We build test and demonstration rigs for makers of marine seats, antennas and instruments.
For these we need a motion platform that moves a load in all six directions (heave, surge, sway, roll, pitch and yaw), as a boat does in a swell.

1. Volume: 50 platforms a year.
2. Payload: 100 kg with its fixture, its centre up to 300 mm above the mounting face.
3. Travel, each movement taken by itself: 170 mm of heave in all. From mid height, 80 mm of surge and sway each way, and 12 degrees of roll, pitch and yaw each way.
4. Heave at 500 mm/s at any height, apart from the ramps at both ends. Accelerate the payload at 0.5 g in any one direction, also at full tilt.
5. Parked at its lowest, the mounting face is no more than 750 mm above the floor. Everything except the cables to the cabinet stays inside a 1,400 mm circle.
6. No more than 180 kg without payload. Two people roll it to its place and level it there on an ordinary workshop floor.
7. At exhibitions it stands free and carries a model of about 1 kg. At test sites we can tie it to the floor with M12 rods; tell us whether that is needed, and for what force.
8. Mounting face: M8 threads on a 50 mm grid, over at least 250 mm across, for our existing fixtures.
9. Supply: 220 V three-phase, 4.5 kW for all motion. The cabinet with drives and controller is ours. Power and signal cables unplug at the machine. Protective bonding to IEC 60204-1.
10. If the power fails, it holds the payload. If a drive runs away to the end of its travel, nothing breaks.
11. A faulty drive can be exchanged on site without taking the other drives apart.
12. Use is indoors, in dusty workshops.

---

**What the legs must push**

Six movements with a low parked height point to six length-changing legs between a base and a plate. Stacked slides and tilting frames would each add height, and the lower ones would carry the upper ones.

The moving mass is about 130 kg: payload, plate, upper joints and rods. The first choice is the legs' lean. I take 44 degrees from upright at the lowest height, with the upper joints 285 mm out. For one leg:

- Weight: 130 × 9.81 / (6 × 0.72) = 295 N.
- Side push at 0.5 g: 638 / (3 × 0.695) = 306 N.
- Overturning, with the payload's centre 370 mm above the upper joints: 181 N·m / (1.5 × 0.285 m) = 424 N on one pair, or 295 N along each leg.

A 12 degree tilt adds 0.21 g sideways, so the last two grow by 1.42. If all peaks fell on one leg, it would push 295 + 1.42 × 601 = 1,150 N. Steeper legs, at 15 degrees, would make a slimmer machine, but the same sum gives about 1,700 N. I keep 44 degrees.

A 750 W servo motor gives 2.4 N·m. Through a ball screw of 10 mm lead at 87% that is 2.4 × 2π / 0.010 × 0.87 = 1,312 N, with three times as much at peak. The peak reserve also has to speed up the rotor and screw. At 3,000 rpm the leg moves at 500 mm/s. Six motors make 4.5 kW.

**Length is height**

The lower joints lie 512 mm out and 204 mm above the floor. The legs are 535 mm from joint to joint when short. The upper joints are then 385 mm higher, and the mounting face is at 204 + 385 + 58 + 12 = 659 mm.

An in-line motor is the simpler drive, but 122 mm of motor and some 65 mm of coupling would replace a 40 mm belt housing. On the same feet, a 682 mm leg puts the face at about 845 mm. So the motor is folded back beside the cylinder, 100 mm from the screw, on a 1:1 toothed belt 15 mm wide.

The working stroke is 150 mm. Legs of 685 mm lift the plate √(685² − 372²) − 385 = 190 mm. From 100 mm up, each single movement in the brief uses strokes between 31 and 128 mm.

**Joints that also hold the motor upright**

Ball joints at both ends would let the cylinder swing round under its offset motor, and common rod ends tilt only about 15 degrees. Universal joints hold the cylinder. Their seats lean 30 degrees toward the legs, so a parked joint is bent 14 degrees. On level seats it would be bent 44 degrees, and I want the controller to stop at 45.

The rod is not keyed: its upper joint takes the nut's torque. Each degree of twist costs 10/360 = 0.03 mm of stroke, which the controller must correct.

Crosses and needle cups are a bought 19 × 48 kit. At 3.9 kN peak, each 9.5 mm trunnion sees 1,970 N × 10 mm / 84 mm³ = 234 N/mm², which suits case-hardened steel. The yokes are mine, because they swing much further than those of a cardan shaft. There are 1,200 a year, all alike, with hollowed webs and barrelled ears, so they are investment cast in 42CrMo4. I estimate 510 N/mm² at the ear's root at peak thrust with the joint bent 45 degrees. They are therefore quenched and tempered to 35 HRC, and the fits are ground afterwards. That stress is still to be tested.

**Inside a leg**

The barrel is an aluminium extrusion of ISO 15552 size 63: 75 mm square, 63 mm bore, with slots for the two limit switches. A 20 × 10 ball screw runs in a pair of sealed 7202 angular contact bearings. Its nut is screwed to an aluminium piston, and that to a chromed 32 mm steel tube. The rod is guided by a PTFE strip on the piston and a bronze bush in the front cap, with 98.5 mm between their middles at the end of the working stroke. A wiper keeps dust out, and the barrel breathes through a filter.

The limit switches trip 2 mm past the working stroke. A polyurethane bumper waits 13 mm further on at each end, with at least 7 mm to give before metal meets. I estimate 25 J and up to 12 kN for a runaway. The screw is rated at 18.3 kN. The thinnest link is the bearing retainer: 12,000 / 4 / 8.8 mm² = 341 N/mm² in its M4 screws.

**A flat base with three hard corners**

The castors stand at 510 mm, almost under the lower joints, so the weight goes nearly straight down. Between the corners the base needs little depth. A 10 mm laser-cut steel deck is welded to three 25 mm square tubes, and three castor plates are welded between these. Milled aluminium blocks carry the slanted joint seats, doweled to the deck in holes made after welding, so that weld distortion doesn't set the joints' places.

The top plate is 12 mm aluminium on three milled steel pads. Housings and caps are milled or turned from 6061; at 300 a year, castings would still need most of the same cuts.

Free on its castors, with the payload raised and pushed at 0.5 g, the overturning moment is about 100 × 4.9 × 1.15 + 30 × 4.9 × 0.8 = 680 N·m. Against it stand 250 × 9.81 × 0.255 = 625 N·m. A castor would lift, so two M12 threads under each corner take floor ties.

**Cables, assembly, service**

Each leg has a power, an encoder and a sensor cable. They hang in loose loops, run under the deck (one leg's cross its top first) and end at three sockets of different size on a panel below a rear rail. An earth screw on the panel takes a separate 6 mm² conductor.

The universal joints are closed on the bench, on corner blocks and pads, where a press reaches every cup. Then the cylinders go onto their covers one at a time, and the top is set on a stand. With its brake released, each rod is drawn out and screwed into its flange by flats. One front leg's housing is bolted on 30 degrees further round; every cover has threads for both positions.

For service the top is propped and one leg comes off at its yoke flanges. The motor's clamp screws are reached through four plugged holes in the cover, so the belt is tensioned with the leg in place.

**Check against the brief**

- Payload and 0.5 g: met with the plate level, 295 + 601 = 896 N and up to 2 × 25 / 0.5² × 4.9 = 980 N for rotor and screw, against 3,936 N at peak. At full tilt the first sum is 1,150 N; to be tested. Heating in a long swell has to be worked out against the 1,312 N rated.
- Travel: met; heave is 190 mm, and the other movements stay inside the stroke. The limits can't be reached together.
- Heave speed: met; at the top, the slowest place, 500 × 685 / 575 = 596 mm/s. At 0.5 g each ramp takes 0.5² / (2 × 4.9) = 0.026 m.
- Parked height: met, 659 mm.
- Circle: met; the belt housings' corners reach about 620 mm from the centre when parked, and less than 670 mm even with a leg upright.
- Mass: about 150 kg by estimate; to be weighed.
- Rolling and levelling: rolling is met by levelling castors for 250 kg each, with the loose cables tied up for the move. The travel of their pads is still to be checked against a workshop floor.
- Standing free: met with the model at 0.5 g, 30 × 4.9 × 0.8 = 118 N·m against 150 × 9.81 × 0.255 = 375 N·m. In a power cut the brakes may give 1.7 g, or 30 × 16.7 × 0.8 = 401 N·m, which could lift a castor for a moment; to be tested. To prevent it, the cabinet needs a buffered supply that ramps the drives down before the brakes drop; the buyer has yet to be asked. Even without that, the machine won't tip over: a surge reaches about 0.9 m/s, so the 30 kg carry 30 × 0.9² / 2 = 12 J, and raising the machine's centre over its edge takes about 150 × 9.81 × 0.08 = 118 J. With a payload, ties are needed, for an estimated 5 kN a corner. A power cut sets that figure too.
- Grid: met, 37 threads over 300 mm.
- Supply: peak not shown yet; lifting at full speed takes 130 × 9.81 × 0.5 / 0.87 = 733 W of the 4.5 kW. The end of a 0.5 g ramp takes 1,100 W, plus 6 × 980 × 0.5 × 0.84² = 2,070 W for rotors and screws. Motor and drive losses must be worked out, and fit in the other 1.3 kW. The cabinet's power and signal cables unplug at the panel, and the earth conductor is bolted. Bonding is to be measured.
- Holding: missed. While the belts are whole, a 3.2 N·m brake holds 3.2 × 2π / 0.010 = 2,010 N a leg. It acts through the belt, so a torn belt would let that leg sink. Before release the brake must move from the motor to the screw, with a belt sensor that drops it when a belt tears in motion, or a payload could come down on someone. Its room has to be worked out and may lengthen the leg; the parked height has 91 mm to spare. The model still has the brake on the motor and no belt sensor.
- Runaway: to be tested, retainer screws first. Before that, the 12 kN must be worked out again with the drive still pushing: 3,936 N over 5 mm adds 20 J.
- Exchange of one drive: met; twelve M4 screws free a leg at two yoke flanges, and the other five stay whole.
- Dust: to be tested.

One more trade-off: the ball nut can be greased only at mid stroke, where the piston's groove stands under the nipple.

design.py (build123d, millimetres) builds the pieces and their assembly, and ends with product, the parts list, where each made piece names the folder of its shop programs. Its other words: bodies: what moves as one, the first standing still; joins: how the copies of a body hold; joints: a tree, each at 0 in the pose drawn; stops: copies that meet at the end of a range; loops: pins that close a linkage; couples: gears, screws, belts and cables; cables: drawn only; order: each copy with the way it comes from, and how far; show: about six seconds of the product at work; carries: the load of its use; yearly: how many are made in a year; spec: the ratings, loads, sizes and flows of such a product; drives: what moves each axis; tools: tool points with their payload; unit: two parts of one bought reducer or screw; tolerances: datums, sizes and fits that matter, by piece. Part 1 of 3:

FILE: design.py
"""Six-axis motion platform: six fold-back servo cylinders on universal joints, between a base on castors and a top plate."""

import math

from build123d import *


# ---- Base. A corner's own x runs outward from the middle of the machine.
CORNERS = (90, 210, 330)
BASE_SIDE, BASE_CORNER = 335, 570  # from the middle to a long side and to a corner flat
CASTOR_H, CASTOR_AT, CASTOR_PLATE, CASTOR_PITCH = 82, 510, 73, 58
RAIL, RAIL_WALL, RAIL_R, RAIL_MITRE = 25, 3, 3, 30  # square tube
DECK_T = 10
DECK_Z = CASTOR_H + RAIL
DECK_TOP = DECK_Z + DECK_T
LIP_T, LIP_GAP = 20, 0.5  # the corner block hangs over the end of the deck
DECK_CORNER = BASE_CORNER - LIP_T - LIP_GAP
BLOCK_IN, BLOCK_W = 460, 160
BLOCK_SCREW = (480, 58)  # from below, into a thread that comes out on the block's slope
DECK_SCREW, ACCESS_D = (528, 12), 15  # from below, into a blind thread
BLOCK_DOWEL, BLOCK_DOWEL_HOLE = (482, 28), (12, 14)  # a blind hole: its depth at size, and drilled
CASTOR_PLATE_IN, ANCHOR, ANCHOR_THREAD = 420, (440, 72), 12  # two threads under each corner take the site's floor ties
BLOCK_THREAD, BLOCK_SEAT_THREAD = (18, 23), (8, 11)
PANEL_L, PANEL_H, PANEL_T, PANEL_SETBACK = 600, 60, 5, 5  # connector panel, under the outer edge of a rear rail
SOCKETS = {"power": (-22, 0, 20), "encoder": (23, -15, 16), "sensor": (23, 16, 12)}  # a leg's group, with finger room round each plug: along, up, thread
SOCKET_PITCH, SOCKET_THREAD_PITCH, SOCKET_FLAT, SOCKET_PLAY = 90, 1.5, 0.8, 0.3  # a flat in its hole keeps each socket's key at the top
SOCKET_NUTS = {20: (24, 3), 16: (19, 2.8), 12: (15, 2.8)}  # across flats, height
EARTH_AT = (-284, 16)  # the frame's earth screw, on a bare spot of the panel's face

# ---- Axes
LOWER_R, LOWER_SPAN, LOWER_Z = 512, 100, 204  # a pair of lower crosses
UPPER_R, UPPER_SPAN = 285, 94  # a pair of upper crosses
LEG_L = 535  # cross to cross, at the lowest working height
SEAT_TILT, MOTOR_TWIST = 30, 34  # lean of the joint seats; turn of each leg about itself
FRONT_TWIST = 30  # the front leg's housing is bolted on so much further round
WORK_STROKE, RESERVE, LEAD = 150, 15, 10
FOOT_SWING, HEAD_SWING = 40, 52  # each pin's travel either way from the lowest working pose

# ---- Top. A pad's own x runs outward.
PADS = (30, 150, 270)
TOP_SIDE, TOP_CORNER, TOP_T, TOP_EDGE = 210, 322, 12, 0.5
PAD_IN, PAD_W, PAD_H = 245, 124, 48
PAD_SCREWS = [(x, y) for x in (256, 312) for y in (-13, 13)]
PAD_DOWELS = [(268, 0), (300, 0)]
PAD_SCREW_SUNK, PAD_THREAD, PAD_SEAT_THREAD, PAD_DOWEL_HOLE = 6.5, (12.5, 15.5), (7.5, 9), (10, 12)
GRID_PITCH, GRID_R = 50, 160  # M8 holes for the payload
BOAT_TURN = 30

# ---- Universal joint. Flange: 65 mm, six M4 on 56 mm, 35 mm pilot.
FLANGE_D, FLANGE_T, FLANGE_EDGE, FLANGE_PCD, PILOT_D, PILOT_H, RECESS_H = 65, 4, 0.5, 56, 35, 2.5, 3
FLANGE_SCREW, FLANGE_SCREWS, FIRST_SCREW = 4, 6, 30  # size, count, and degrees from an ear: a straight key passes beside each boss
SEAT_SCREW_L, FOOT_SCREW_L, HEAD_SCREW_L = 16, 12, 10  # into block, belt cover, and pad or rod flange
YOKE_H = 32  # from the cross to the flange's face
EAR_W, EAR_IN, EAR_FLARE, EAR_EDGE, ROOT_R = 22.5, 16.5, 35, 2, 1.2  # an ear is EAR_W wide at its inner face, and flares outward so that the other yoke's ears pass
BACK_AXIS, BACK = 7, [(17.2, -29), (17.8, -14), (19, 0), (15.3, 16)]  # its back is a barrel about an axis so far out: radius and height at root, neck, belly and crown
EAR_BOSS_D, EAR_OUT, EAR_BOSS_EDGE, EAR_BOSS_BLEND = 24, 27, 0.8, 0.8  # the raised boss round each cup
SWING_R, SWING_BLEND = 30.5, 9  # the hollow between the ears, through which the other yoke's bosses swing
CUP_D, CUP_L, CUP_FLOOR, CUP_SEAL, CUP_OUT, CUP_LEAD_IN = 19, 10, 2.5, 2.5, 24, 0.3  # cross kit 19 x 48; only the seal stands out of the ear
CUP_BORE = CUP_D - 0.03  # a press fit
CLIP_T, CLIP_GROOVE_D, CLIP_GROOVE_W = 1, 20, 1.1  # DIN 472 19 x 1
CLIP_FLANK = CUP_OUT + CLIP_T  # each cup lies against its circlip, and that against this flank of its groove
TRUNNION_D, TRUNNION_ROOT, TRUNNION_EDGE, END_FLOAT = 9.5, 9, 1.5, 0.02
TRUNNION_END = CUP_OUT - CUP_FLOOR - END_FLOAT / 2
ARM_D, CROSS_HUB_D = 10.5, 15
RING_D, RING_T, RING_BORE, RING_EDGE = 70, 6, 20, 1  # seat ring under a lower joint
FIT = 0.04  # play of a pilot in its bore
LEAD_IN = 0.5
DOWEL_PRESS, DOWEL_SLIP = 0.02, 0.03  # a dowel is pressed into one piece, and has play in the other
DOWEL_SLOT = 1.5  # a block's or pad's second hole is so much longer, toward the first

# ---- Cylinder. Heights run along the leg from the lower cross, x runs toward the motor.
BOX_W, BOX_R, BELT_C = 88, 3, 100
COVER_T, HOUSING_H = 10, 40
HOUSING_Z = YOKE_H + COVER_T
MOTOR_Z = HOUSING_Z + HOUSING_H
COVER_SCREWS = [(x, s * y) for x, y in ((47, 37.5), (137, 27)) for s in (-1, 1)]
HEEL_SCREWS, HEEL_SEAT = [(-38.5, s * 38.5) for s in (-1, 1)], (9, 8)  # these two face the corner block, so they go in from above and their tips show below
COVER_DOWELS, COVER_DOWEL_HOLE, COVER_THREAD = [(-8, -37.5), (60, 37.5)], (10, 12), (12, 16)
POCKET_H, POCKET_W, POCKET_R, BAY_W, BAY_X, POCKET_END = 24, 63, 5.5, 75, 68, 128
NOTCH_W, NOTCH_END, PULLEY_HOLE, TAKE_UP = 22, 139, 55, 2
PLATE_T, PLATE_BORE, MOTOR_RECESS = 12, 52, 3.5  # motor plate
PLATE_Z = MOTOR_Z - PLATE_T
STEP_X = BELT_C - BOX_W / 2 - TAKE_UP - 0.5
CLAMP_SCREWS = [(x, y) for x in (-18, 18) for y in (-32, 32)]
KEY_HOLE, KEY_HOLE_RELIEF, KEY_HOLE_WALL = 10, 14, 2  # plugged holes in the cover: the belt is tensioned with the leg in place
LUG_X, LUG_T, LUG_W, LUG_H, TENSION_Z = 27, 10, 20, 16, 59
BARREL_W, BARREL_BORE, TIE_PITCH, BARREL_Z, BARREL_L = 75, 63, 56.5, 116, 310  # ISO 15552 size 63 profile, its bore drawn to H11
FLAT_W, SLOT_AT, SLOT_MOUTH, SLOT_LIP, SLOT_W, SLOT_DEEP = 42, 14, 3.6, 1.2, 5.4, 5
RELIEF_AT, TIE_PORT, TIE_THREAD, TIE_SEAT, BARREL_LEAD_IN = 23, 6.9, 24, 8, 1
NIPPLE_Z, BREATHER_Z = 271, 134  # the piston's grease groove stands under the nipple at mid stroke
NIPPLE_SHANK, NIPPLE_SEAT, NIPPLE_PORT = (5, 4), (4.97, 4.5), 2  # only the small, deburred port opens into the bore, where the piston's seals pass
CAP_R, CAP_T, CAP_SPIGOT, CAP_BORE, BOSS_D, BOSS_H = 8, 15, 22, 33, 50, 4
CAP_Z = BARREL_Z + BARREL_L
SPIGOT_D, ORING_GROOVE_D, ORING_GROOVE_W, ORING_AT = 62.9, 60, 2.7, 4  # O-ring 60 x 2
FRONT_BUMPER, REAR_BUMPER = (54, 42, 19), (35, 24, 17)  # outside, bore, length; each has 7 mm or more to give before metal meets
BUMPER_SUNK, BARB, BARB_W, BARB_GROOVE, BARB_GROOVE_W = 4, 0.8, 1.5, 1, 1.6  # each snaps into a groove at the floor of its seat
REGISTER_D, REGISTER_H, REAR_SPIGOT = 60, 3, 8
BEARING_D, BEARING_BORE, BEARING_W, BEARING_Z = 35, 15, 11, 84  # 7202
SHOULDER_Z = BEARING_Z + 2 * BEARING_W
LOCK_NUT_D, LOCK_NUT_L, LOCK_SET_Z = 25, 10, 2.8  # its locking screws lie below the housing, where a key reaches them
SEAL_D, SEAL_W, SEAL_Z, THROAT_D = 30, 5, 107, 24
RETAINER_D, RETAINER_BORE, RETAINER_T, RETAINER_PCD, RETAINER_Z = 57, 29, 5, 46, 73.5
RETAINER_NOSE, RETAINER_THREAD = 34.8, (9, 12)
SCREW_D, SCREW_TOP, STUB_D, TIP_L = 20, 385, 12, 15
NUT_D, NUT_L, NUT_FLANGE_D, NUT_FLANGE_T, NUT_FLATS, NUT_PCD = 36, 57, 58, 10, 44, 47  # ball nut 20 x 10, DIN 69051 form B
NUT_Z = BARREL_Z + REAR_SPIGOT - BUMPER_SUNK + REAR_BUMPER[2] + RESERVE
PISTON_Z = NUT_Z + NUT_FLANGE_T
PISTON_D, PISTON_NECK_D, PISTON_NECK_L, PISTON_EDGE, NUT_ROOM, NUT_THREAD = 62.4, 40, 11, 1, 49, (12, 15)
PISTON_SKIRT = CAP_Z - CAP_SPIGOT + BUMPER_SUNK - FRONT_BUMPER[2] - WORK_STROKE - RESERVE - PISTON_Z  # its shoulder meets the front bumper, and the neck goes inside
PISTON_TOP = PISTON_Z + PISTON_SKIRT + PISTON_NECK_L
STRIP_GROOVE, MAGNET_GROOVE, GREASE_GROOVE = (2, 15, 60), (19, 5, 54), (31, 6, 57)  # from, width, diameter
SEAL_GROOVES = [(z, 3.2, 55.5) for z in (26, 39)]  # a seal on each side of the grease groove leaves the grease one way, into the nut
SEAL_SQUEEZE = 0.45  # of the O-ring under each glide ring
GREASE_Z = GREASE_GROOVE[0] + GREASE_GROOVE[1] / 2
PISTON_SET_Z, GREASE_PORT_D, PISTON_VENT_D = 67, 3, 4.5
ROD_D, ROD_BORE, ROD_PITCH, ROD_RELIEF, ROD_RELIEF_W = 32, 22, 1.5, 2.3, 3.15
PISTON_THREAD, ROD_IN_PISTON, HUB_THREAD, ROD_IN_HUB = 28, 24, 30, 26  # the rod's shoulder seats on the piston, its end in the hub
ROD_FLATS, ROD_FLATS_L = 27, 10  # for a spanner, just under the hub; they stay outside the wiper
ROD_FLANGE_T, HUB_D, HUB_L, HUB_SET_Z = 7, 38, 29, 9
HUB_Z = LEG_L - YOKE_H - ROD_FLANGE_T - HUB_L
ROD_Z = PISTON_TOP - ROD_IN_PISTON
ROD_L = HUB_Z - 1 + ROD_IN_HUB - ROD_Z
BUSH_D, BUSH_L, WIPER_D, WIPER_H, WIPER_SEAT = 38, 24, 40, 5, 10
MAGNET_Z = PISTON_Z + MAGNET_GROOVE[0] + MAGNET_GROOVE[1] / 2
SWITCH_L, SWITCH_W, SENSE_AT, OVERRUN = 28, 3.4, 5, 2  # each limit switch senses SENSE_AT from its middle, and trips OVERRUN past its end of the working stroke
SWITCHES = ((-SLOT_AT, MAGNET_Z - OVERRUN - SENSE_AT), (SLOT_AT, MAGNET_Z + WORK_STROKE + OVERRUN + SENSE_AT))

# ---- Motor: 86 mm frame, 80 mm pilot, four M6 on 100 mm, 16 mm shaft
MOTOR_W, MOTOR_FLANGE_T, MOTOR_BODY_L, MOTOR_L, ENCODER_W = 86, 10, 88, 122, 72
MOTOR_PILOT, MOTOR_PILOT_H, MOTOR_PCD, SHAFT_D, SHAFT_L = 80, 3, 100, 16, 35
POWER_PLUG, ENCODER_PLUG = (60, 67), (48, 107)  # out from the axis, and up from the flange
PLUG_THREAD, PLUG_RISE, PLUG_TAIL, BOOT_D, BOOT_L = 20, 53, 38, 11, 18
LABEL, LABEL_Z = (0.3, 20, 46), 48  # the motor's rating plate

# ---- Belt HTD 5M
BELT_PITCH, BELT_W, PULLEY_TEETH, PULLEY_L, PULLEY_HUB_L, PULLEY_TOP = 5, 15, 30, 28, 8, 72
BELT_Z = PULLEY_TOP - (PULLEY_L + PULLEY_HUB_L) / 2
KEYS = {STUB_D: (4, 20, 2.5, 1.8), SHAFT_D: (5, 20, 3, 2.3)}  # DIN 6885: width, length, depth in shaft and hub
KEY_Z = 60

TAP_DRILL = {4: 3.3, 5: 4.2, 6: 5, 8: 6.8, 12: 10.2}
CLEARANCE = {4: 4.5, 5: 5.5, 6: 6.6, 8: 9}
COUNTERBORE = {5: 9.5, 6: 11, 8: 14}
COUNTERSINK = 9.2  # for ISO 10642 M4
WASHER_T, SPRING_WASHER_T, TERMINAL_T = 1, 1.2, 1  # M5
CRIMP_D, CRIMP_L, SLEEVE_AT, SLEEVE_D, SLEEVE_L = 5.6, 6.2, 8.3, 6.7, 13.5  # ring terminal
X, Y, Z = Vector(1, 0, 0), Vector(0, 1, 0), Vector(0, 0, 1)
UP = (Align.CENTER, Align.CENTER, Align.MIN)
DOWN = (Align.CENTER, Align.CENTER, Align.MAX)
FLIP = Rot(180, 0, 0)


# ======== Places

def point(place, x=0, y=0, z=0):
    return (place * Pos(x, y, z)).position


def way(place, direction):
    return point(place, *direction) - place.position


def ring(diameter, start=45, count=4):
    """Holes evenly spaced on a circle."""
    turns = [math.radians(start + 360 * k / count) for k in range(count)]
    return [(diameter / 2 * math.cos(turn), diameter / 2 * math.sin(turn)) for turn in turns]


def flange_holes(turn=0):
    return ring(FLANGE_PCD, FIRST_SCREW + turn, FLANGE_SCREWS)


def pair(spot):
    return [(spot[0], -spot[1]), spot]


def flank(side, x):
    """Half the width, at x, between two long sides that lie so far from the middle."""
    return (2 * side - x) / math.sqrt(3)


def hexagon(side, corner, turns):
    return [tuple(point(Rot(0, 0, turn), corner, s * flank(side, corner)))[:2] for turn in turns for s in (-1, 1)]


def foot_cross(side):
    """A lower cross in its corner's frame, z square to its seat."""
    return Pos(LOWER_R, side * LOWER_SPAN / 2, LOWER_Z) * Rot(0, 0, -side * 30) * Rot(0, -SEAT_TILT, 0) * Rot(0, 0, side * MOTOR_TWIST)


def block_seat(side):
    """Where a seat ring stands on the corner block."""
    return Pos(-BLOCK_IN, 0, -DECK_TOP) * foot_cross(side) * Pos(0, 0, -YOKE_H - RING_T)


def pad_seat(side):
    """Where a yoke stands on the pad."""
    across = UPPER_SPAN / 2 - YOKE_H * math.sin(math.radians(SEAT_TILT))
    return Pos(UPPER_R - PAD_IN, side * across, across * math.tan(math.radians(SEAT_TILT)) - PAD_H) * Rot(0, 0, side * 90) * Rot(0, 180 - SEAT_TILT, 0) * Rot(0, 0, side * MOTOR_TWIST)


def top_height():
    """The top plate's underside, with all legs LEG_L long."""
    gap = point(Rot(0, 0, 60) * Pos(PAD_IN, 0, 0) * pad_seat(-1), z=YOKE_H) - foot_cross(1).position
    return math.sqrt(LEG_L**2 - gap.X**2 - gap.Y**2) - gap.Z


TOP_Z = top_height()
TIE_SCREWS = ring(TIE_PITCH * math.sqrt(2))
GRID = [(GRID_PITCH * i, GRID_PITCH * k) for i in range(-3, 4) for k in range(-3, 4) if GRID_PITCH * math.hypot(i, k) < GRID_R]
BOAT = Rot(0, 0, BOAT_TURN) * Pos(0, 0, TOP_Z + TOP_T)
PANEL = Rot(0, 0, 30) * Pos(BASE_SIDE - PANEL_SETBACK - PANEL_T, 0, CASTOR_H - PANEL_H / 2) * Plane.YZ.location
SOCKET_GROUPS = [(k - 2.5) * SOCKET_PITCH for k in range(6)]
BLOCKS = [Rot(0, 0, turn) * Pos(BLOCK_IN, 0, DECK_TOP) for turn in CORNERS]
PAD_PLACES = [Rot(0, 0, turn) * Pos(PAD_IN, 0, TOP_Z) for turn in PADS]
CASTORS = [Rot(0, 0, turn) * Pos(CASTOR_AT, 0, 0) * Rot(0, 0, facing) for turn, facing in zip(CORNERS, (0, 90, -90))]
CASTOR_SCREWS = ring(CASTOR_PITCH * math.sqrt(2))
NUT_SCREWS = ring(NUT_PCD) + ring(NUT_PCD, 0)[::2]
PISTON_VENTS = ring(NUT_PCD, 0)[1::2]  # air passes the piston through these, beside the nut's flats
EARTH = PANEL * Pos(*EARTH_AT, PANEL_T) * Rot(0, 0, -90)
EARTH_ENDS = [EARTH * Pos(0, 0, WASHER_T), PANEL * Pos(-60, PANEL_H / 2 - CASTOR_H + (SLEEVE_D - CRIMP_D) / 2, 30) * Rot(-90, 0, 180)]  # the far end goes to the cabinet's earth bar


class Cardan:
    """A universal joint between a seat and a leg that leaves it along `along`."""

    def __init__(self, seat, along):
        pin = along.cross(way(seat, X)).normalized()
        self.seat_yoke = seat
        self.leg_yoke = Plane(seat.position, pin, -along).location
        self.cross = Plane(seat.position, way(seat, X), way(seat, X).cross(pin)).location
        self.cups = [yoke * Rot(0, turn, 0) for yoke in (self.seat_yoke, self.leg_yoke) for turn in (90, -90)]


class Leg:
    """One leg. foot_turn and head_turn say which way round its joints are bolted on."""

    def __init__(self, corner, side, foot_turn=0, head_turn=0, twist=0):
        foot = Rot(0, 0, corner) * foot_cross(side) * Rot(0, 0, foot_turn)
        head = Rot(0, 0, corner + 60 * side) * Pos(PAD_IN, 0, TOP_Z) * pad_seat(-side) * Pos(0, 0, YOKE_H) * Rot(0, 0, head_turn)
        self.side, self.twist, self.axis = side, twist, (head.position - foot.position).normalized()
        self.foot, self.head = Cardan(foot, self.axis), Cardan(head, -self.axis)
        self.cylinder = self.foot.leg_yoke * FLIP * Rot(0, 0, twist - foot_turn - 90)
        self.rod = self.head.leg_yoke * Pos(0, 0, -LEG_L)
        self.flank = Rot(0, 0, corner + 60 * side)  # x points out over the base's long side beside it
        self.motor = self.cylinder * Pos(BELT_C, 0, MOTOR_Z) * Rot(0, 0, 90 - 90 * side)
        tails = (130, 165) if twist else (90 + 90 * side,) * 2  # which way the two elbows are turned
        self.plugs = [self.motor * Pos(0, *at) * Rot(-90, 0, 0) * Rot(0, 0, tail) for at, tail in zip((POWER_PLUG, ENCODER_PLUG), tails)]
        self.coupler = Pos(208, -410, 236) if twist else self.cylinder * Pos(46, 30 * side, 255)


LEGS = [Leg(90, -1), Leg(90, 1), Leg(210, -1), Leg(210, 1, foot_turn=60), Leg(330, -1, head_turn=90, twist=-FRONT_TWIST), Leg(330, 1, head_turn=90)]
CARDANS = [leg.foot for leg in LEGS] + [leg.head for leg in LEGS]
PAD_LEGS = ((6, 1), (2, 3), (5, 4))


# ======== Features

def half_section(*points):
    """Half a turned piece, as (radius, height)."""
    with BuildSketch(Plane.XZ) as section:
        Polygon(*points, align=None)
    return section.sketch


def bore(diameter, depth, lead_in=0):
    """A hole down from each current location."""
    Cylinder(diameter / 2, depth, align=DOWN, mode=Mode.SUBTRACT)
    if lead_in:
        Cone(diameter / 2, diameter / 2 + lead_in, lead_in, align=DOWN, mode=Mode.SUBTRACT)


def tapped(size, depth, drilled):
    """A blind thread with its tapping hole."""
    bore(size, depth)
    bore(TAP_DRILL[size], drilled)


def dowel_hole(diameter, depth, drilled):
    """A blind hole, reamed to its depth."""
    bore(diameter, depth)
    bore(round(diameter) - 0.2, drilled)


def dowel_slot(place, diameter, depth):
    """The second hole of a pair, drawn out along its x so that the dowels' pitch is free."""
    with BuildPart() as slot:
        with BuildSketch(Plane(place)):
            SlotCenterToCenter(DOWEL_SLOT, diameter)
        extrude(amount=-depth)
    return slot.part


def countersunk(depth):
    bore(CLEARANCE[4], depth, (COUNTERSINK - CLEARANCE[4]) / 2)


def pilot_section(face):
    """The half section of a joint flange's pilot, from its end up to the face."""
    r = (PILOT_D - FIT) / 2
    return [(r - LEAD_IN, face - PILOT_H), (r, face - PILOT_H + LEAD_IN), (r, face)]


def joint_seat(holes, thread, drilled):
    """Recess and threads for a joint flange, at each current location."""
    bore(PILOT_D, RECESS_H, LEAD_IN)
    with Locations(*holes):
        tapped(FLANGE_SCREW, thread, drilled)


def box_outline():
    with BuildSketch() as outline:
        with Locations((BELT_C / 2, 0)):
            RectangleRounded(BELT_C + BOX_W, BOX_W, BOX_R)
    return outline.sketch


def plan(side, inner, outer, width, origin):
    """A corner piece seen from above: `width` wide, its outer corners flush with the long sides."""
    half = [(inner, width / 2), (2 * side - width / 2 * math.sqrt(3), width / 2), (outer, flank(side, outer))]
    return [(x - origin, -y) for x, y in half] + [(x - origin, y) for x, y in half[::-1]]


# ======== Base

def make_deck():
    with BuildPart() as deck:
        with BuildSketch():
            Polygon(*hexagon(BASE_SIDE, DECK_CORNER, CORNERS), align=None)
        extrude(amount=DECK_T)
        with Locations(*[Rot(0, 0, turn) * Pos(0, 0, DECK_T) for turn in CORNERS]):
            with Locations(*pair(BLOCK_DOWEL)):
                bore(8 - DOWEL_PRESS, DECK_T)
            with Locations(*pair(BLOCK_SCREW), *pair(DECK_SCREW)):
                bore(CLEARANCE[8], DECK_T)
    return deck.part


RAIL_L = 2 * flank(DECK_CORNER, BASE_SIDE - RAIL / 2)  # along its middle; both ends are mitred


def make_side_rail():
    with BuildPart() as rail:
        with BuildSketch(Plane.YZ):
            RectangleRounded(RAIL, RAIL, RAIL_R)
            Rectangle(RAIL - 2 * RAIL_WALL, RAIL - 2 * RAIL_WALL, mode=Mode.SUBTRACT)
        extrude(amount=RAIL_L / 2 + RAIL, both=True)
        for end in (-1, 1):
            split(bisect_by=Plane((end * RAIL_L / 2, 0, 0), z_dir=(end, -math.tan(math.radians(RAIL_MITRE)), 0)), keep=Keep.BOTTOM)
    return rail.part


CASTOR_PLATE_OUTLINE = [(x - CASTOR_AT, s * flank(BASE_SIDE - RAIL, x)) for x, s in ((CASTOR_PLATE_IN, -1), (DECK_CORNER, -1), (DECK_CORNER, 1), (CASTOR_PLATE_IN, 1))]
ACCESS_HOLES = [(x - CASTOR_AT, y) for x, y in pair(BLOCK_SCREW) + pair(DECK_SCREW)]
ANCHOR_HOLES = [(x - CASTOR_AT, y) for x, y in pair(ANCHOR)]


def make_castor_plate():  # welded between the rails
    with BuildPart() as plate:
        with BuildSketch():
            Polygon(*CASTOR_PLATE_OUTLINE, align=None)
            with Locations(*CASTOR_SCREWS):
                Circle(6 / 2, mode=Mode.SUBTRACT)
            with Locations(*ACCESS_HOLES):
                Circle(ACCESS_D / 2, mode=Mode.SUBTRACT)
            with Locations(*ANCHOR_HOLES):
                Circle(ANCHOR_THREAD / 2, mode=Mode.SUBTRACT)
        extrude(amount=DECK_T)
    return plate.part


PANEL_HOLES = [(group + x, y, thread + SOCKET_PLAY) for group in SOCKET_GROUPS for x, y, thread in SOCKETS.values()]


def flatted(diameter):
    """A socket's hole, with its flat at the bottom."""
    with BuildSketch() as hole:
        Circle(diameter / 2)
        with Locations((0, SOCKET_FLAT - diameter / 2)):
            Rectangle(diameter, diameter, align=(Align.CENTER, Align.MAX), mode=Mode.SUBTRACT)
    return hole.sketch


def make_connector_panel():  # each group is marked with its leg's number
    with BuildPart() as panel:
        with BuildSketch():
            Rectangle(PANEL_L, PANEL_H)
            for x, y, diameter in PANEL_HOLES:
                add(Pos(x, y) * flatted(diameter), mode=Mode.SUBTRACT)
            with Locations(EARTH_AT):
                Circle(5 / 2, mode=Mode.SUBTRACT)
        extrude(amount=PANEL_T)
    return panel.part


BLOCK_OUTLINE = plan(BASE_SIDE, BLOCK_IN, BASE_CORNER, BLOCK_W, BLOCK_IN)
BLOCK_LIP_X, BLOCK_LIP_H = BASE_CORNER - LIP_T - BLOCK_IN, DECK_TOP - CASTOR_H
BLOCK_SCREWS, BLOCK_THREADS, BLOCK_DOWELS = ([(x - BLOCK_IN, y) for x, y in pair(spot)] for spot in (BLOCK_SCREW, DECK_SCREW, BLOCK_DOWEL))


def make_corner_block():
    with BuildPart() as block:
        with BuildSketch(Plane.XY.offset(-BLOCK_LIP_H)):
            Polygon(*BLOCK_OUTLINE, align=None)
        extrude(amount=LOWER_Z)
        for side in (-1, 1):
            split(bisect_by=Plane(block_seat(side)), keep=Keep.BOTTOM)
        Box(2 * BLOCK_LIP_X, 2 * BLOCK_W, BLOCK_LIP_H, align=DOWN, mode=Mode.SUBTRACT)
        with Locations(block_seat(-1), block_seat(1)):
            joint_seat(flange_holes(), *BLOCK_SEAT_THREAD)
        with Locations(*[Pos(x, y) * FLIP for x, y in BLOCK_SCREWS]):
            bore(8, LOWER_Z - DECK_TOP)
        with Locations(*[Pos(x, y) * FLIP for x, y in BLOCK_THREADS]):
            tapped(8, *BLOCK_THREAD)
        with Locations(*[Pos(x, y) * FLIP for x, y in BLOCK_DOWELS]):
            dowel_hole(8 + DOWEL_SLIP, *BLOCK_DOWEL_HOLE)
        add(dowel_slot(Pos(*BLOCK_DOWELS[1]) * Rot(0, 0, 90) * FLIP, 8 + DOWEL_SLIP, BLOCK_DOWEL_HOLE[0]), mode=Mode.SUBTRACT)
    return block.part


def make_seat_ring():
    rim, recess = RING_D / 2, PILOT_D / 2
    with BuildPart() as seat:
        revolve(half_section((0, -PILOT_H), *pilot_section(0), (rim, 0), (rim, RING_T - RING_EDGE), (rim - RING_EDGE, RING_T),
                             (recess + LEAD_IN, RING_T), (recess, RING_T - LEAD_IN), (recess, RING_T - RECESS_H), (0, RING_T - RECESS_H)), Axis.Z)
        Hole(RING_BORE / 2)
        with Locations(*flange_holes()):
            Hole(CLEARANCE[FLANGE_SCREW] / 2)
    return seat.part


# ======== Top

def make_top_plate():
    with BuildPart() as plate:
        with BuildSketch():
            Polygon(*hexagon(TOP_SIDE, TOP_CORNER, PADS), align=None)
            with Locations(*GRID):
                Circle(8 / 2, mode=Mode.SUBTRACT)
        extrude(amount=TOP_T)
        chamfer([edge for face in plate.faces().filter_by(Plane.XY) for edge in face.outer_wire().edges()], TOP_EDGE)
        with Locations(*[Rot(0, 0, turn) * Pos(0, 0, TOP_T) for turn in PADS]):
            with Locations(*PAD_SCREWS):
                bore(CLEARANCE[6], TOP_T)
                bore(COUNTERBORE[6], PAD_SCREW_SUNK)
            with Locations(*PAD_DOWELS):
                bore(6 - DOWEL_PRESS, TOP_T)
    return plate.part


PAD_OUTLINE = plan(TOP_SIDE, PAD_IN, TOP_CORNER, PAD_W, PAD_IN)
PAD_SEAT_HOLES = flange_holes() + flange_holes(90)  # one pad takes its yokes either way round, and their flanges cover the spare threads


def make_joint_pad():
    with BuildPart() as pad:
        with BuildSketch():
            Polygon(*PAD_OUTLINE, align=None)
        extrude(amount=-PAD_H - 1)
        for side in (-1, 1):
            split(bisect_by=Plane(pad_seat(side)), keep=Keep.BOTTOM)
        with Locations(pad_seat(-1), pad_seat(1)):
            joint_seat(PAD_SEAT_HOLES, *PAD_SEAT_THREAD)
        with Locations(*[(x - PAD_IN, y) for x, y in PAD_SCREWS]):
            tapped(6, *PAD_THREAD)
        with Locations(*[(x - PAD_IN, y) for x, y in PAD_DOWELS]):
            dowel_hole(6 + DOWEL_SLIP, *PAD_DOWEL_HOLE)
        add(dowel_slot(Pos(PAD_DOWELS[1][0] - PAD_IN, 0), 6 + DOWEL_SLIP, PAD_DOWEL_HOLE[0]), mode=Mode.SUBTRACT)
    return pad.part


# ======== Universal joint

EARS = [Rot(0, turn, 0) for turn in (90, -90)]


def yoke_ear():
    """One ear as cast, about the middle of the cross: flared flanks, a barrelled back and the raised boss."""
    with BuildPart() as ear:
        with BuildSketch():
            Polygon((EAR_IN, 0), (2 * EAR_IN, 0), (2 * EAR_IN, EAR_W / 2 + EAR_IN * math.tan(math.radians(EAR_FLARE))), (EAR_IN, EAR_W / 2), align=None)
        revolve(axis=Axis.X, revolution_arc=180)
        extrude(ear.faces().filter_by(Plane.XY), YOKE_H, dir=-Z)
        with BuildSketch(Plane.YZ.offset(BACK_AXIS)):
            with BuildLine():
                Spline(*BACK)
                Polyline(BACK[-1], (0, BACK[-1][1]), (0, BACK[0][1]), BACK[0])
            make_face()
        revolve(axis=Axis((BACK_AXIS, 0, 0), Z), mode=Mode.INTERSECT)
        fillet(ear.faces().sort_by(Axis.X)[-1].edges().sort_by(Axis.Z)[1:], EAR_EDGE)
        with BuildSketch(Plane.YZ.offset(EAR_OUT)):
            Circle(EAR_BOSS_D / 2)
        extrude(amount=EAR_IN + EAR_EDGE - EAR_OUT)
        fillet(ear.edges(Select.NEW), EAR_BOSS_BLEND)
        fillet(ear.faces().sort_by(Axis.X)[-1].edges(), EAR_BOSS_EDGE)
    return ear.part


def yoke_body():
    """Flange, ears and the web between them, which is hollowed to a U."""
    floor, rim = FLANGE_T - YOKE_H, FLANGE_D / 2
    with BuildPart() as body:
        revolve(half_section((0, -YOKE_H), (rim, -YOKE_H), (rim, floor - FLANGE_EDGE), (rim - FLANGE_EDGE, floor), (0, floor)), Axis.Z)
        with PolarLocations(0, 2):
            add(yoke_ear())
        with Locations((0, 0, floor)):
            Box(2 * EAR_IN, EAR_W, -floor / 2, align=UP)
        fillet(body.faces().filter_by(Plane.XY).sort_by(Axis.Z)[1].inner_wires()[0].edges(), ROOT_R)
        with BuildSketch() as swing:
            Circle(SWING_R)
            Rectangle(2 * EAR_IN, FLANGE_D, align=(Align.CENTER, Align.MIN), mode=Mode.INTERSECT)
            fillet(swing.vertices().group_by(Axis.Y)[-1], SWING_BLEND)
        revolve(axis=Axis.X, mode=Mode.SUBTRACT)
    return body.part


def make_yoke():
    with BuildPart() as yoke:
        add(yoke_body())
        revolve(half_section((0, -YOKE_H - PILOT_H), *pilot_section(-YOKE_H), (0, -YOKE_H)), Axis.Z)
        with Locations(*[(x, y, FLANGE_T - YOKE_H) for x, y in flange_holes()]):
            bore(CLEARANCE[FLANGE_SCREW], FLANGE_T)
        with Locations(*[ear * Pos(0, 0, EAR_OUT) for ear in EARS]):
            bore(CUP_BORE, EAR_OUT - EAR_IN + 1, CUP_LEAD_IN)
            with Locations((0, 0, CLIP_FLANK - EAR_OUT)):
                bore(CLIP_GROOVE_D, CLIP_GROOVE_W)
    return yoke.part


ARMS = [Rot(0, 0, turn) * Rot(0, 90, 0) for turn in (0, 90, 180, 270)]


def make_cross():  # bought with its four cups and circlips
    r = TRUNNION_D / 2
    with BuildPart() as cross:
        Sphere(CROSS_HUB_D / 2, rotation=(0, 0, 45))
        arm = revolve(half_section((0, 0), (1, 0), (ARM_D / 2, ARM_D / 2 + 0.5), (r, TRUNNION_ROOT), (r, TRUNNION_END - TRUNNION_EDGE), (r - TRUNNION_EDGE, TRUNNION_END), (0, TRUNNION_END)), Axis.Z, mode=Mode.PRIVATE)
        with Locations(*ARMS):
            add(arm)
    return cross.part


# ======== Cylinder

COVER_THREADS = flange_holes() + flange_holes(FRONT_TWIST)  # one cover fits both ways of bolting on
KEY_HOLES = [(BELT_C + x, y) for x, y in CLAMP_SCREWS]


def make_belt_cover():
    with BuildPart() as cover:
        extrude(box_outline(), COVER_T)
        with Locations(FLIP):
            bore(PILOT_D, RECESS_H, LEAD_IN)
        with Locations(*COVER_THREADS):
            Hole(FLANGE_SCREW / 2)
        with Locations(*COVER_DOWELS):
            Hole((6 + DOWEL_SLIP) / 2)
        with Locations(*COVER_SCREWS):
            Hole(CLEARANCE[5] / 2)
        with Locations(*HEEL_SCREWS):
            Hole(5 / 2)
        with Locations(*[(x, y, COVER_T) for x, y in KEY_HOLES]):
            bore(KEY_HOLE, COVER_T)
            bore(KEY_HOLE_RELIEF, COVER_T - KEY_HOLE_WALL)
    return cover.part


POCKET_CORNERS = [(-POCKET_W / 2, POCKET_W / 2, POCKET_R), (BAY_X, POCKET_W / 2, 0), (BAY_X, BAY_W / 2, POCKET_R),
                  (POCKET_END, BAY_W / 2, POCKET_R), (POCKET_END, NOTCH_W / 2, 0), (NOTCH_END, NOTCH_W / 2, POCKET_R)]  # one half: x, y, radius
TENSIONER = Pos(BELT_C + BOX_W / 2, 0, TENSION_Z - HOUSING_Z) * Rot(0, 90, 0)
LUG_THREAD = Pos(LUG_X + LUG_T, 0, TENSION_Z - PLATE_Z) * Rot(0, 90, 0)


def belt_pocket():
    """The room for belt and pulleys."""
    corners = [(x, -y, radius) for x, y, radius in POCKET_CORNERS] + POCKET_CORNERS[::-1]
    with BuildSketch() as pocket:
        Polygon(*[(x, y) for x, y, _ in corners], align=None)
        fillet([pocket.vertices().sort_by_distance((x, y, 0))[0] for x, y, radius in corners if radius], POCKET_R)
    return pocket.sketch


def pulley_window():
    """The way through the housing's roof for the motor's pulley and the motor plate's lug."""
    with BuildSketch() as window:
        with Locations((BELT_C, 0)):
            Circle(PULLEY_HOLE / 2)
            RectangleRounded(NOTCH_END - BELT_C, NOTCH_W, POCKET_R, align=(Align.MIN, Align.CENTER))
    return window.sketch


def make_belt_housing():
    with BuildPart() as housing:
        extrude(box_outline(), HOUSING_H)
        with Locations((STEP_X, 0, HOUSING_H)):
            Box(BELT_C, 2 * BOX_W, PLATE_T, align=(Align.MIN, Align.CENTER, Align.MAX), mode=Mode.SUBTRACT)
        extrude(belt_pocket(), POCKET_H, mode=Mode.SUBTRACT)
        extrude(pulley_window(), HOUSING_H, mode=Mode.SUBTRACT)
        with BuildSketch(Plane.XY.offset(POCKET_H)):  # the clamp screws slide in these
            with Locations(*KEY_HOLES):
                SlotCenterToCenter(2 * TAKE_UP, CLEARANCE[5])
        extrude(amount=HOUSING_H, mode=Mode.SUBTRACT)
        with Locations((0, 0, HOUSING_H)):
            bore(REGISTER_D, HOUSING_H, LEAD_IN)
        with Locations(*[Pos(x, y) * FLIP for x, y in TIE_SCREWS]):
            bore(CLEARANCE[8], HOUSING_H)
            bore(COUNTERBORE[8], HOUSING_H - TIE_SEAT)
        with Locations(*[Pos(x, y) * FLIP for x, y in COVER_SCREWS]):
            tapped(5, *COVER_THREAD)
        with Locations(*[(x, y, HOUSING_H) for x, y in HEEL_SCREWS]):
            bore(CLEARANCE[5], HOUSING_H)
            bore(*HEEL_SEAT)
        with Locations(*[Pos(x, y) * FLIP for x, y in COVER_DOWELS]):
            dowel_hole(6 - DOWEL_PRESS, *COVER_DOWEL_HOLE)
        with Locations(TENSIONER):
            countersunk(BOX_W / 4)
    return housing.part


def make_motor_plate():
    with BuildPart() as plate:
        with BuildSketch():
            RectangleRounded(BOX_W, BOX_W, BOX_R)
        extrude(amount=PLATE_T)
        with BuildSketch():
            with Locations((LUG_X + LUG_T / 2, 0)):
                RectangleRounded(LUG_T, LUG_W, BOX_R)
        extrude(amount=-LUG_H)
        with Locations((0, 0, PLATE_T)):
            bore(MOTOR_PILOT, MOTOR_RECESS, LEAD_IN)
            bore(PLATE_BORE, PLATE_T)
            with Locations(*ring(MOTOR_PCD)):
                bore(6, PLATE_T)
            with Locations(*CLAMP_SCREWS):
                bore(5, PLATE_T)
        with Locations(LUG_THREAD):
            bore(4, LUG_T)
    return plate.part


def barrel_spigot(length, seated):
    """The half section of a spigot in the barrel, from its shoulder to the floor of the bumper's seat."""
    seat, floor = seated[0] / 2, length - BUMPER_SUNK
    r, groove = SPIGOT_D / 2, (ORING_AT - ORING_GROOVE_W / 2, ORING_AT + ORING_GROOVE_W / 2)
    return [(0, 0), (r, 0), (r, groove[0]), (ORING_GROOVE_D / 2, groove[0]), (ORING_GROOVE_D / 2, groove[1]), (r, groove[1]), (r, length - LEAD_IN), (r - LEAD_IN, length),
            (seat + LEAD_IN, length), (seat, length - LEAD_IN), (seat, floor + BARB_GROOVE_W), (seat + BARB_GROOVE, floor + BARB_GROOVE_W), (seat + BARB_GROOVE, floor), (0, floor)]


BEARING_HOUSING_H = BARREL_Z - MOTOR_Z


def make_bearing_housing():
    with BuildPart() as housing:
        with BuildSketch():
            RectangleRounded(BARREL_W, BARREL_W, CAP_R)
            with Locations(*TIE_SCREWS):
                Circle(CLEARANCE[8] / 2, mode=Mode.SUBTRACT)
        extrude(amount=BEARING_HOUSING_H)
        revolve(half_section(*[(r, BEARING_HOUSING_H + z) for r, z in barrel_spigot(REAR_SPIGOT, REAR_BUMPER)]), Axis.Z)
        r = (REGISTER_D - FIT) / 2
        revolve(half_section((0, -REGISTER_H), (r - LEAD_IN, -REGISTER_H), (r, LEAD_IN - REGISTER_H), (r, 0), (0, 0)), Axis.Z)
        Hole(THROAT_D / 2)
        with Locations(Pos(0, 0, -REGISTER_H) * FLIP):
            bore(BEARING_D, SHOULDER_Z - MOTOR_Z + REGISTER_H, LEAD_IN)
            bore(SEAL_D, SEAL_Z + SEAL_W - MOTOR_Z + REGISTER_H)
            with Locations(*ring(RETAINER_PCD, 0)):
                tapped(4, *RETAINER_THREAD)
    return housing.part


RETAINER_H = BEARING_Z - RETAINER_Z


def make_retainer():
    nose = RETAINER_NOSE / 2
    with BuildPart() as retainer:
        revolve(half_section((RETAINER_BORE / 2, 0), (RETAINER_D / 2, 0), (RETAINER_D / 2, RETAINER_T), (nose, RETAINER_T), (nose, RETAINER_H - LEAD_IN), (nose - LEAD_IN, RETAINER_H), (RETAINER_BORE / 2, RETAINER_H)), Axis.Z)
        with Locations(*[Pos(x, y) * FLIP for x, y in ring(RETAINER_PCD, 0)]):
            countersunk(RETAINER_T)
    return retainer.part


def barrel_section():
    """The extrusion: four corner ribs with screw ports, and two switch slots in each face but the motor's."""
    rib, face = (BARREL_W - TIE_PITCH) / 2, BARREL_W / 2
    with BuildSketch() as section:
        RectangleRounded(BARREL_W, BARREL_W, rib)
        root = TIE_PITCH / 2 + math.sqrt(rib**2 - (TIE_PITCH / 2 - RELIEF_AT) ** 2)
        with BuildSketch(mode=Mode.PRIVATE) as relief:
            with BuildLine():
                Polyline((face, TIE_PITCH / 2), (face + 1, TIE_PITCH / 2), (face + 1, FLAT_W / 2), (face, FLAT_W / 2), (root, RELIEF_AT))
                RadiusArc((root, RELIEF_AT), (face, TIE_PITCH / 2), -rib)
            make_face()
            mirror(about=Plane.XZ)
        with PolarLocations(0, 4):
            add(relief.sketch, mode=Mode.SUBTRACT)
        with Locations(*[Rot(0, 0, turn) * Pos(face, s * SLOT_AT) for turn in (90, 180, 270) for s in (-1, 1)]):
            Rectangle(2 * SLOT_DEEP, SLOT_MOUTH, mode=Mode.SUBTRACT)
            with Locations((-(SLOT_DEEP + SLOT_LIP) / 2, 0)):
                RectangleRounded(SLOT_DEEP - SLOT_LIP, SLOT_W, 0.6, mode=Mode.SUBTRACT)
        Circle(BARREL_BORE / 2, mode=Mode.SUBTRACT)
        with Locations(*TIE_SCREWS):
            Circle(TIE_PORT / 2, mode=Mode.SUBTRACT)
    return section.sketch


NIPPLE = Pos(0, -BARREL_W / 2, NIPPLE_Z - BARREL_Z) * Rot(90, 0, 0)
BREATHER = Pos(BARREL_W / 2, 0, BREATHER_Z - BARREL_Z) * Rot(0, 90, 0)


def make_barrel():
    with BuildPart() as barrel:
        extrude(barrel_section(), BARREL_L)
        with Locations(FLIP, Pos(0, 0, BARREL_L)):
            bore(BARREL_BORE, BARREL_LEAD_IN, BARREL_LEAD_IN)  # for the O-ring
            with Locations(*TIE_SCREWS):
                bore(8, TIE_THREAD)
        with Locations(BREATHER):
            bore(6, BARREL_W / 4)
        with Locations(NIPPLE):
            bore(*NIPPLE_SEAT)
            with Locations((0, 0, -NIPPLE_SEAT[1])):  # the drill's point
                Cone(0, NIPPLE_SEAT[0] / 2, 0.3 * NIPPLE_SEAT[0], align=DOWN, mode=Mode.SUBTRACT)
            bore(NIPPLE_PORT, BARREL_W / 4)
    return barrel.part


CAP_SEAT = CAP_T - 8.5  # under the screws' heads


def make_front_cap():
    with BuildPart() as cap:
        with BuildSketch():
            RectangleRounded(BARREL_W, BARREL_W, CAP_R)
        extrude(amount=CAP_T)
        revolve(half_section(*[(r, -z) for r, z in barrel_spigot(CAP_SPIGOT, FRONT_BUMPER)]), Axis.Z)
        revolve(half_section((0, CAP_T), (BOSS_D / 2, CAP_T), (BOSS_D / 2, CAP_T + BOSS_H - LEAD_IN), (BOSS_D / 2 - LEAD_IN, CAP_T + BOSS_H), (0, CAP_T + BOSS_H)), Axis.Z)
        Hole(CAP_BORE / 2)
        with Locations(Pos(0, 0, BUMPER_SUNK - CAP_SPIGOT) * FLIP):
            bore(BUSH_D, BUSH_L, LEAD_IN)
        with Locations((0, 0, CAP_T + BOSS_H)):
            bore(WIPER_D, WIPER_SEAT, LEAD_IN)
        with Locations(*[(x, y, CAP_T) for x, y in TIE_SCREWS]):
            bore(CLEARANCE[8], CAP_T)
            bore(COUNTERBORE[8], CAP_T - CAP_SEAT)
    return cap.part


def sleeve_section(outer, inner, length):
    """A plain ring with a lead-in at each end, as (radius, height)."""
    return [(inner / 2, 0), (outer / 2 - LEAD_IN, 0), (outer / 2, LEAD_IN), (outer / 2, length - LEAD_IN), (outer / 2 - LEAD_IN, length), (inner / 2, length)]


ROD_BUSH = (BUSH_D + 0.06, ROD_D + 0.1, BUSH_L)  # pressing it in closes the bore by 0.04
TIP_BUSH = (ROD_BORE - 0.3, STUB_D + 0.1, TIP_L - 0.2)


def make_rod_bush():
    with BuildPart() as bush:
        revolve(half_section(*sleeve_section(*ROD_BUSH)), Axis.Z)
    return bush.part


def make_tip_bush():  # steadies the screw's free end in the rod, and keeps the nut on
    with BuildPart() as bush:
        revolve(half_section(*sleeve_section(*TIP_BUSH)), Axis.Z)
    return bush.part


def bumper_outside(outer, length):
    """From the striking face to the barb's lead-in, as (radius, height)."""
    r, barb = (outer - FIT) / 2, outer / 2 + BARB
    return [(r - LEAD_IN, length), (r, length - LEAD_IN), (r, BARB_W), (barb, BARB_W), (barb, 2 * LEAD_IN), (barb - LEAD_IN, 0)]


def bumper(outer, inner, length):
    with BuildPart() as body:
        revolve(half_section((inner / 2, length), (inner / 2, 0), *bumper_outside(outer, length)[::-1]), Axis.Z)
    return body.part


def make_front_bumper():
    return bumper(*FRONT_BUMPER)


def make_rear_bumper():
    return bumper(*REAR_BUMPER)


PISTON_L = PISTON_TOP - PISTON_Z
PISTON_SET = Pos(PISTON_NECK_D / 2, 0, PISTON_SET_Z) * Rot(0, 90, 0)
GREASE_PORTS = [Rot(0, 0, turn) * Pos(GREASE_GROOVE[2] / 2, 0, GREASE_Z) * Rot(0, 90, 0) for turn in (0, 180)]  # one meets the nut's lube hole, whichever way round it is bolted on


def make_piston():
    r, neck = PISTON_D / 2, PISTON_NECK_D / 2
    with BuildPart() as piston:
        revolve(half_section((0, 0), (r - LEAD_IN, 0), (r, LEAD_IN), (r, PISTON_SKIRT - PISTON_EDGE), (r - PISTON_EDGE, PISTON_SKIRT), (neck, PISTON_SKIRT), (neck, PISTON_L - LEAD_IN), (neck - LEAD_IN, PISTON_L), (0, PISTON_L)), Axis.Z)
        for z, width, diameter in (STRIP_GROOVE, MAGNET_GROOVE, GREASE_GROOVE, *SEAL_GROOVES):
            revolve(half_section((diameter / 2, z), (r + 1, z), (r + 1, z + width), (diameter / 2, z + width)), Axis.Z, mode=Mode.SUBTRACT)
        Hole(PISTON_THREAD / 2)
        with Locations(FLIP):
            bore(NUT_D, NUT_ROOM, LEAD_IN)
            with Locations(*NUT_SCREWS):
                tapped(6, *NUT_THREAD)
            with Locations(*PISTON_VENTS):
                bore(PISTON_VENT_D, PISTON_SKIRT)
        with Locations(PISTON_SET):
            bore(5, neck)
        with Locations(*GREASE_PORTS):
            bore(GREASE_PORT_D, neck)
    return piston.part


def rod_end(size, thread_l):
    """One threaded end of the rod, as (radius, distance from the end)."""
    r, relief = size / 2, (size - ROD_RELIEF) / 2
    return [(r - 1.2, 0), (r, 1.2), (r, thread_l - ROD_RELIEF_W), (relief, thread_l - ROD_RELIEF_W), (relief, thread_l), (ROD_D / 2 - LEAD_IN, thread_l), (ROD_D / 2, thread_l + LEAD_IN)]


ROD_FLATS_Z = HUB_Z - ROD_FLATS_L - ROD_Z


def make_rod():
    with BuildPart() as rod:
        revolve(half_section((ROD_BORE / 2, 0), *rod_end(PISTON_THREAD, ROD_IN_PISTON), *[(r, ROD_L - z) for r, z in rod_end(HUB_THREAD, ROD_IN_HUB)[::-1]], (ROD_BORE / 2, ROD_L)), Axis.Z)
        with Locations((0, 0, ROD_FLATS_Z)), PolarLocations(ROD_FLATS / 2, 2, start_angle=90):
            Box(ROD_D, ROD_D, ROD_FLATS_L, align=(Align.MIN, Align.CENTER, Align.MIN), mode=Mode.SUBTRACT)
    return rod.part


HUB_SET = Pos(HUB_D / 2, 0, HUB_SET_Z) * Rot(0, 90, 0)
HUB_DEPTH, HUB_RELIEF_D, HUB_RELIEF_W, HUB_VENT = ROD_IN_HUB - 1, 30.5, 4, 20  # the rod's end bottoms in the hub

def make_rod_flange():
    top = HUB_L + ROD_FLANGE_T
    with BuildPart() as flange:
        revolve(half_section((0, 0), (HUB_D / 2 - LEAD_IN, 0), (HUB_D / 2, LEAD_IN), (HUB_D / 2, HUB_L), (FLANGE_D / 2 - LEAD_IN, HUB_L), (FLANGE_D / 2, HUB_L + LEAD_IN),
                             (FLANGE_D / 2, top - LEAD_IN), (FLANGE_D / 2 - LEAD_IN, top), (0, top)), Axis.Z)
        Hole(HUB_VENT / 2)
        with Locations(FLIP):
            bore(HUB_THREAD, HUB_DEPTH)
            with Locations((0, 0, HUB_RELIEF_W - HUB_DEPTH)):
                bore(HUB_RELIEF_D, HUB_RELIEF_W)
        with Locations((0, 0, top)):
            bore(PILOT_D, RECESS_H, LEAD_IN)
            with Locations(*flange_holes()):
                bore(FLANGE_SCREW, ROD_FLANGE_T)
        with Locations(HUB_SET):
            bore(4, HUB_D / 2)
    return flange.part


# ======== Bought: motor and drive

def make_motor_case():
    corner = MOTOR_PCD / 2 / math.sqrt(2)
    with BuildPart() as motor:
        with BuildSketch():
            RectangleRounded(MOTOR_W, MOTOR_W, 4)
            with Locations(*ring(MOTOR_PCD)):
                Circle(CLEARANCE[6] / 2, mode=Mode.SUBTRACT)
        extrude(amount=MOTOR_FLANGE_T)
        Cylinder((MOTOR_PILOT - FIT) / 2, MOTOR_PILOT_H, align=DOWN)
        with BuildSketch(Plane.XY.offset(MOTOR_FLANGE_T)):  # stator housing, notched for the screws and ribbed
            Rectangle(MOTOR_W - 2, MOTOR_W - 2)
            with Locations(*[(s * (corner + 8), t * (corner + 8)) for s in (-1, 1) for t in (-1, 1)]):
                RectangleRounded(30, 30, 7, mode=Mode.SUBTRACT)
            with Locations(*[Rot(0, 0, turn) * Pos(MOTOR_W / 2 - 1, s * 22) for turn in (0, 90, 180, 270) for s in (-1, 1)]):
                Rectangle(3, 3, mode=Mode.SUBTRACT)
        extrude(amount=MOTOR_BODY_L - MOTOR_FLANGE_T)
        with BuildSketch(Plane.XY.offset(MOTOR_BODY_L)):  # encoder cap
            Rectangle(ENCODER_W, ENCODER_W)
            Rectangle(ENCODER_W + 6, ENCODER_W + 6, rotation=45, mode=Mode.INTERSECT)
        extrude(amount=MOTOR_L - MOTOR_BODY_L)
        chamfer(motor.edges().group_by(Axis.Z)[-1], 2.5)
        with Locations(*[(x, y, MOTOR_BODY_L + 6) for x, y in ring(ENCODER_W)]):  # the cap's screws, in flutes
            Cylinder(4, MOTOR_L, align=UP, mode=Mode.SUBTRACT)
            Cylinder(2.75, 3, align=UP)
        for (out, up), width, height in ((POWER_PLUG, 38, 38), (ENCODER_PLUG, 30, 25)):  # terminal boxes with their sockets
            with BuildSketch(Plane.XZ.offset(-out)):
                with Locations((0, up)):
                    RectangleRounded(width, height, 4)
            extrude(amount=out - ENCODER_W / 2 + 1)
            with Locations(Pos(0, out, up) * Rot(-90, 0, 0)):
                Cylinder(PLUG_THREAD / 2, 12, align=UP)
        revolve(half_section((0, -MOTOR_PILOT_H), (10.02, -MOTOR_PILOT_H), (10.02, 16), (24.5, 16), (24.5, 60), (10.02, 60), (10.02, 70), (28, 70), (28, 77), (10.02, 77), (10.02, 98), (18, 98), (18, 103), (0, 103)), Axis.Z, mode=Mode.SUBTRACT)
    return motor.part


def make_rating_plate():
    with BuildPart() as plate:
        Box(*LABEL, align=(Align.MAX, Align.CENTER, Align.CENTER))
    return plate.part


def keyway(shaft, z):
    """The keyway in a shaft, on its +x side."""
    width, length, depth, _ = KEYS[shaft]
    with BuildSketch(Plane.YZ.offset(shaft / 2 - depth)) as slot:
        with Locations((0, z)):
            SlotOverall(length, width, rotation=90)
    return slot.sketch


def make_motor_rotor():
    with BuildPart() as rotor:  # shaft, magnets, brake disc and encoder disc
        revolve(half_section((0, -SHAFT_L), (SHAFT_D / 2 - LEAD_IN, -SHAFT_L), (SHAFT_D / 2, LEAD_IN - SHAFT_L), (SHAFT_D / 2, -MOTOR_PILOT_H - 1), (10, -MOTOR_PILOT_H - 1), (10, 16.05), (24, 16.05), (24, 59.95),
                             (10, 59.95), (10, 71), (27, 71), (27, 76), (10, 76), (10, 100), (17, 100), (17, 101), (0, 101)), Axis.Z)
        extrude(keyway(SHAFT_D, KEY_Z - MOTOR_Z), SHAFT_D, mode=Mode.SUBTRACT)
    return rotor.part


def make_elbow_plug():
    bend = 14
    with BuildPart() as plug:
        revolve(half_section((0, 1), (12, 1), (13, 2), (13, 9), (12, 10), (13, 11), (13, 17), (11, 19), (11, 24), (12, 24), (12, 29), (10.5, 30), (10.5, PLUG_RISE - bend), (0, PLUG_RISE - bend)), Axis.Z)
        with BuildSketch(Plane.XY.offset(PLUG_RISE - bend)):
            Circle(10)
        revolve(axis=Axis((bend, 0, PLUG_RISE - bend), Y), revolution_arc=90)
        with Locations(Pos(bend, 0, PLUG_RISE) * Rot(0, 90, 0)):
            Cylinder(11.5, 10, align=UP)
            Cylinder(9, PLUG_TAIL - bend, align=UP)
            Cylinder(BOOT_D / 2, PLUG_TAIL + BOOT_L - bend, align=UP)  # rubber boot
            with Locations((0, 0, PLUG_TAIL - bend - 1)):
                Box(10, 27, 7, align=DOWN)  # cable clamp
        Cylinder(PLUG_THREAD / 2, 12, align=UP, mode=Mode.SUBTRACT)
    return plug.part


def make_pulley(shaft, flanged):
    """The hub's end lies on z = 0, the teeth above it. The screw's pulley guides the belt; the motor's is plain, so that the belt slides on."""
    width, _, _, depth = KEYS[shaft]
    tips = PULLEY_TEETH * BELT_PITCH / math.pi - 1.15
    with BuildPart() as pulley:
        with BuildSketch(Plane.XY.offset(PULLEY_HUB_L)):
            Circle(tips / 2)
            with PolarLocations(tips / 2, PULLEY_TEETH):
                SlotOverall(4.3, 3.2, mode=Mode.SUBTRACT)
        extrude(amount=PULLEY_L - PULLEY_HUB_L)
        if flanged:
            with Locations((0, 0, PULLEY_HUB_L), (0, 0, PULLEY_L - 1.5)):
                Cylinder(51 / 2, 1.5, align=UP)
        Cylinder(33 / 2, PULLEY_HUB_L, align=UP)
        Hole(shaft / 2)
        Box(shaft / 2 + depth, width, PULLEY_L, align=(Align.MIN, Align.CENTER, Align.MIN), mode=Mode.SUBTRACT)
        with Locations(*[place * Pos(0, 0, 6) for place in pulley_sets(shaft)]):
            bore(5, 14)
    return pulley.part


def pulley_sets(shaft):
    """One set screw bears on the key, the other on the shaft."""
    width, _, depth, _ = KEYS[shaft]
    return [Rot(0, 0, turn) * Pos(tip + 6, 0, PULLEY_HUB_L / 2) * Rot(0, 90, 0) for turn, tip in ((0, shaft / 2 - depth + width), (90, shaft / 2))]


def make_key(shaft):
    width, length, _, _ = KEYS[shaft]
    with BuildPart() as key:
        with BuildSketch():
            SlotOverall(length, width)
        extrude(amount=width)
    return key.part


def make_belt():
    r = PULLEY_TEETH * BELT_PITCH / (2 * math.pi)
    runs = [(BELT_PITCH * k, s * (r - 0.57)) for k in range(1, BELT_C // BELT_PITCH) for s in (-1, 1)]
    wraps = [(x + s * (r - 0.57) * math.cos(a), (r - 0.57) * math.sin(a)) for x, s in ((0, -1), (BELT_C, 1)) for a in [2 * math.pi * k / PULLEY_TEETH for k in range(-7, 8)]]
    with BuildPart() as belt:
        with BuildSketch():
            with Locations((BELT_C / 2, 0)):
                SlotCenterToCenter(BELT_C, 2 * (r + 1.17))
                SlotCenterToCenter(BELT_C, 2 * (r - 0.57), mode=Mode.SUBTRACT)
            with Locations(*runs, *wraps):
                Circle(1.5)
            with Locations((BELT_C / 2, 0)):
                SlotCenterToCenter(BELT_C, 2 * (r + 1.17), mode=Mode.INTERSECT)
        extrude(amount=BELT_W / 2, both=True)
    return belt.part


def make_ball_screw():  # its ball track is left out
    """Bought with its ends machined, and a plain ground collar for the seal; z = 0 is the shoulder on the bearings."""
    stub, top = PULLEY_TOP - SHOULDER_Z, SCREW_TOP - SHOULDER_Z
    end, r, tip = stub - PULLEY_L + 2, SCREW_D / 2, STUB_D / 2
    with BuildPart() as screw:
        revolve(half_section((0, end), (tip - LEAD_IN, end), (tip, end + LEAD_IN), (tip, stub), (BEARING_BORE / 2 - LEAD_IN, stub), (BEARING_BORE / 2, stub + LEAD_IN), (BEARING_BORE / 2, 0), (r - 0.6, 0), (r, 1), (r, top),
                             (tip, top), (tip, top + TIP_L), (5.75, top + TIP_L), (5.75, top + TIP_L + 1.1), (tip, top + TIP_L + 1.1), (tip, top + TIP_L + 3), (0, top + TIP_L + 3)), Axis.Z)
        extrude(keyway(STUB_D, KEY_Z - SHOULDER_Z), STUB_D, mode=Mode.SUBTRACT)
    return screw.part


def make_ball_nut():
    r = (NUT_D - FIT) / 2
    with BuildPart() as nut:
        revolve(half_section((SCREW_D / 2 + 0.03, 0), (NUT_FLANGE_D / 2, 0), (NUT_FLANGE_D / 2, NUT_FLANGE_T), (r, NUT_FLANGE_T), (r, NUT_L - 0.8), (r - 0.8, NUT_L), (SCREW_D / 2 + 0.03, NUT_L)), Axis.Z)
        Box(NUT_FLANGE_D + 1, NUT_FLATS, NUT_L, align=UP, mode=Mode.INTERSECT)
        with Locations(*[Pos(x, y) * FLIP for x, y in NUT_SCREWS]):
            bore(CLEARANCE[6], NUT_FLANGE_T)
        with Locations(Pos(0, 0, NUT_FLANGE_T) * GREASE_PORTS[0]):  # lube hole, into the ball track
            bore(GREASE_PORT_D, GREASE_GROOVE[2] / 2)
    return nut.part


BALL_D, BALL_PCD = 6, 25
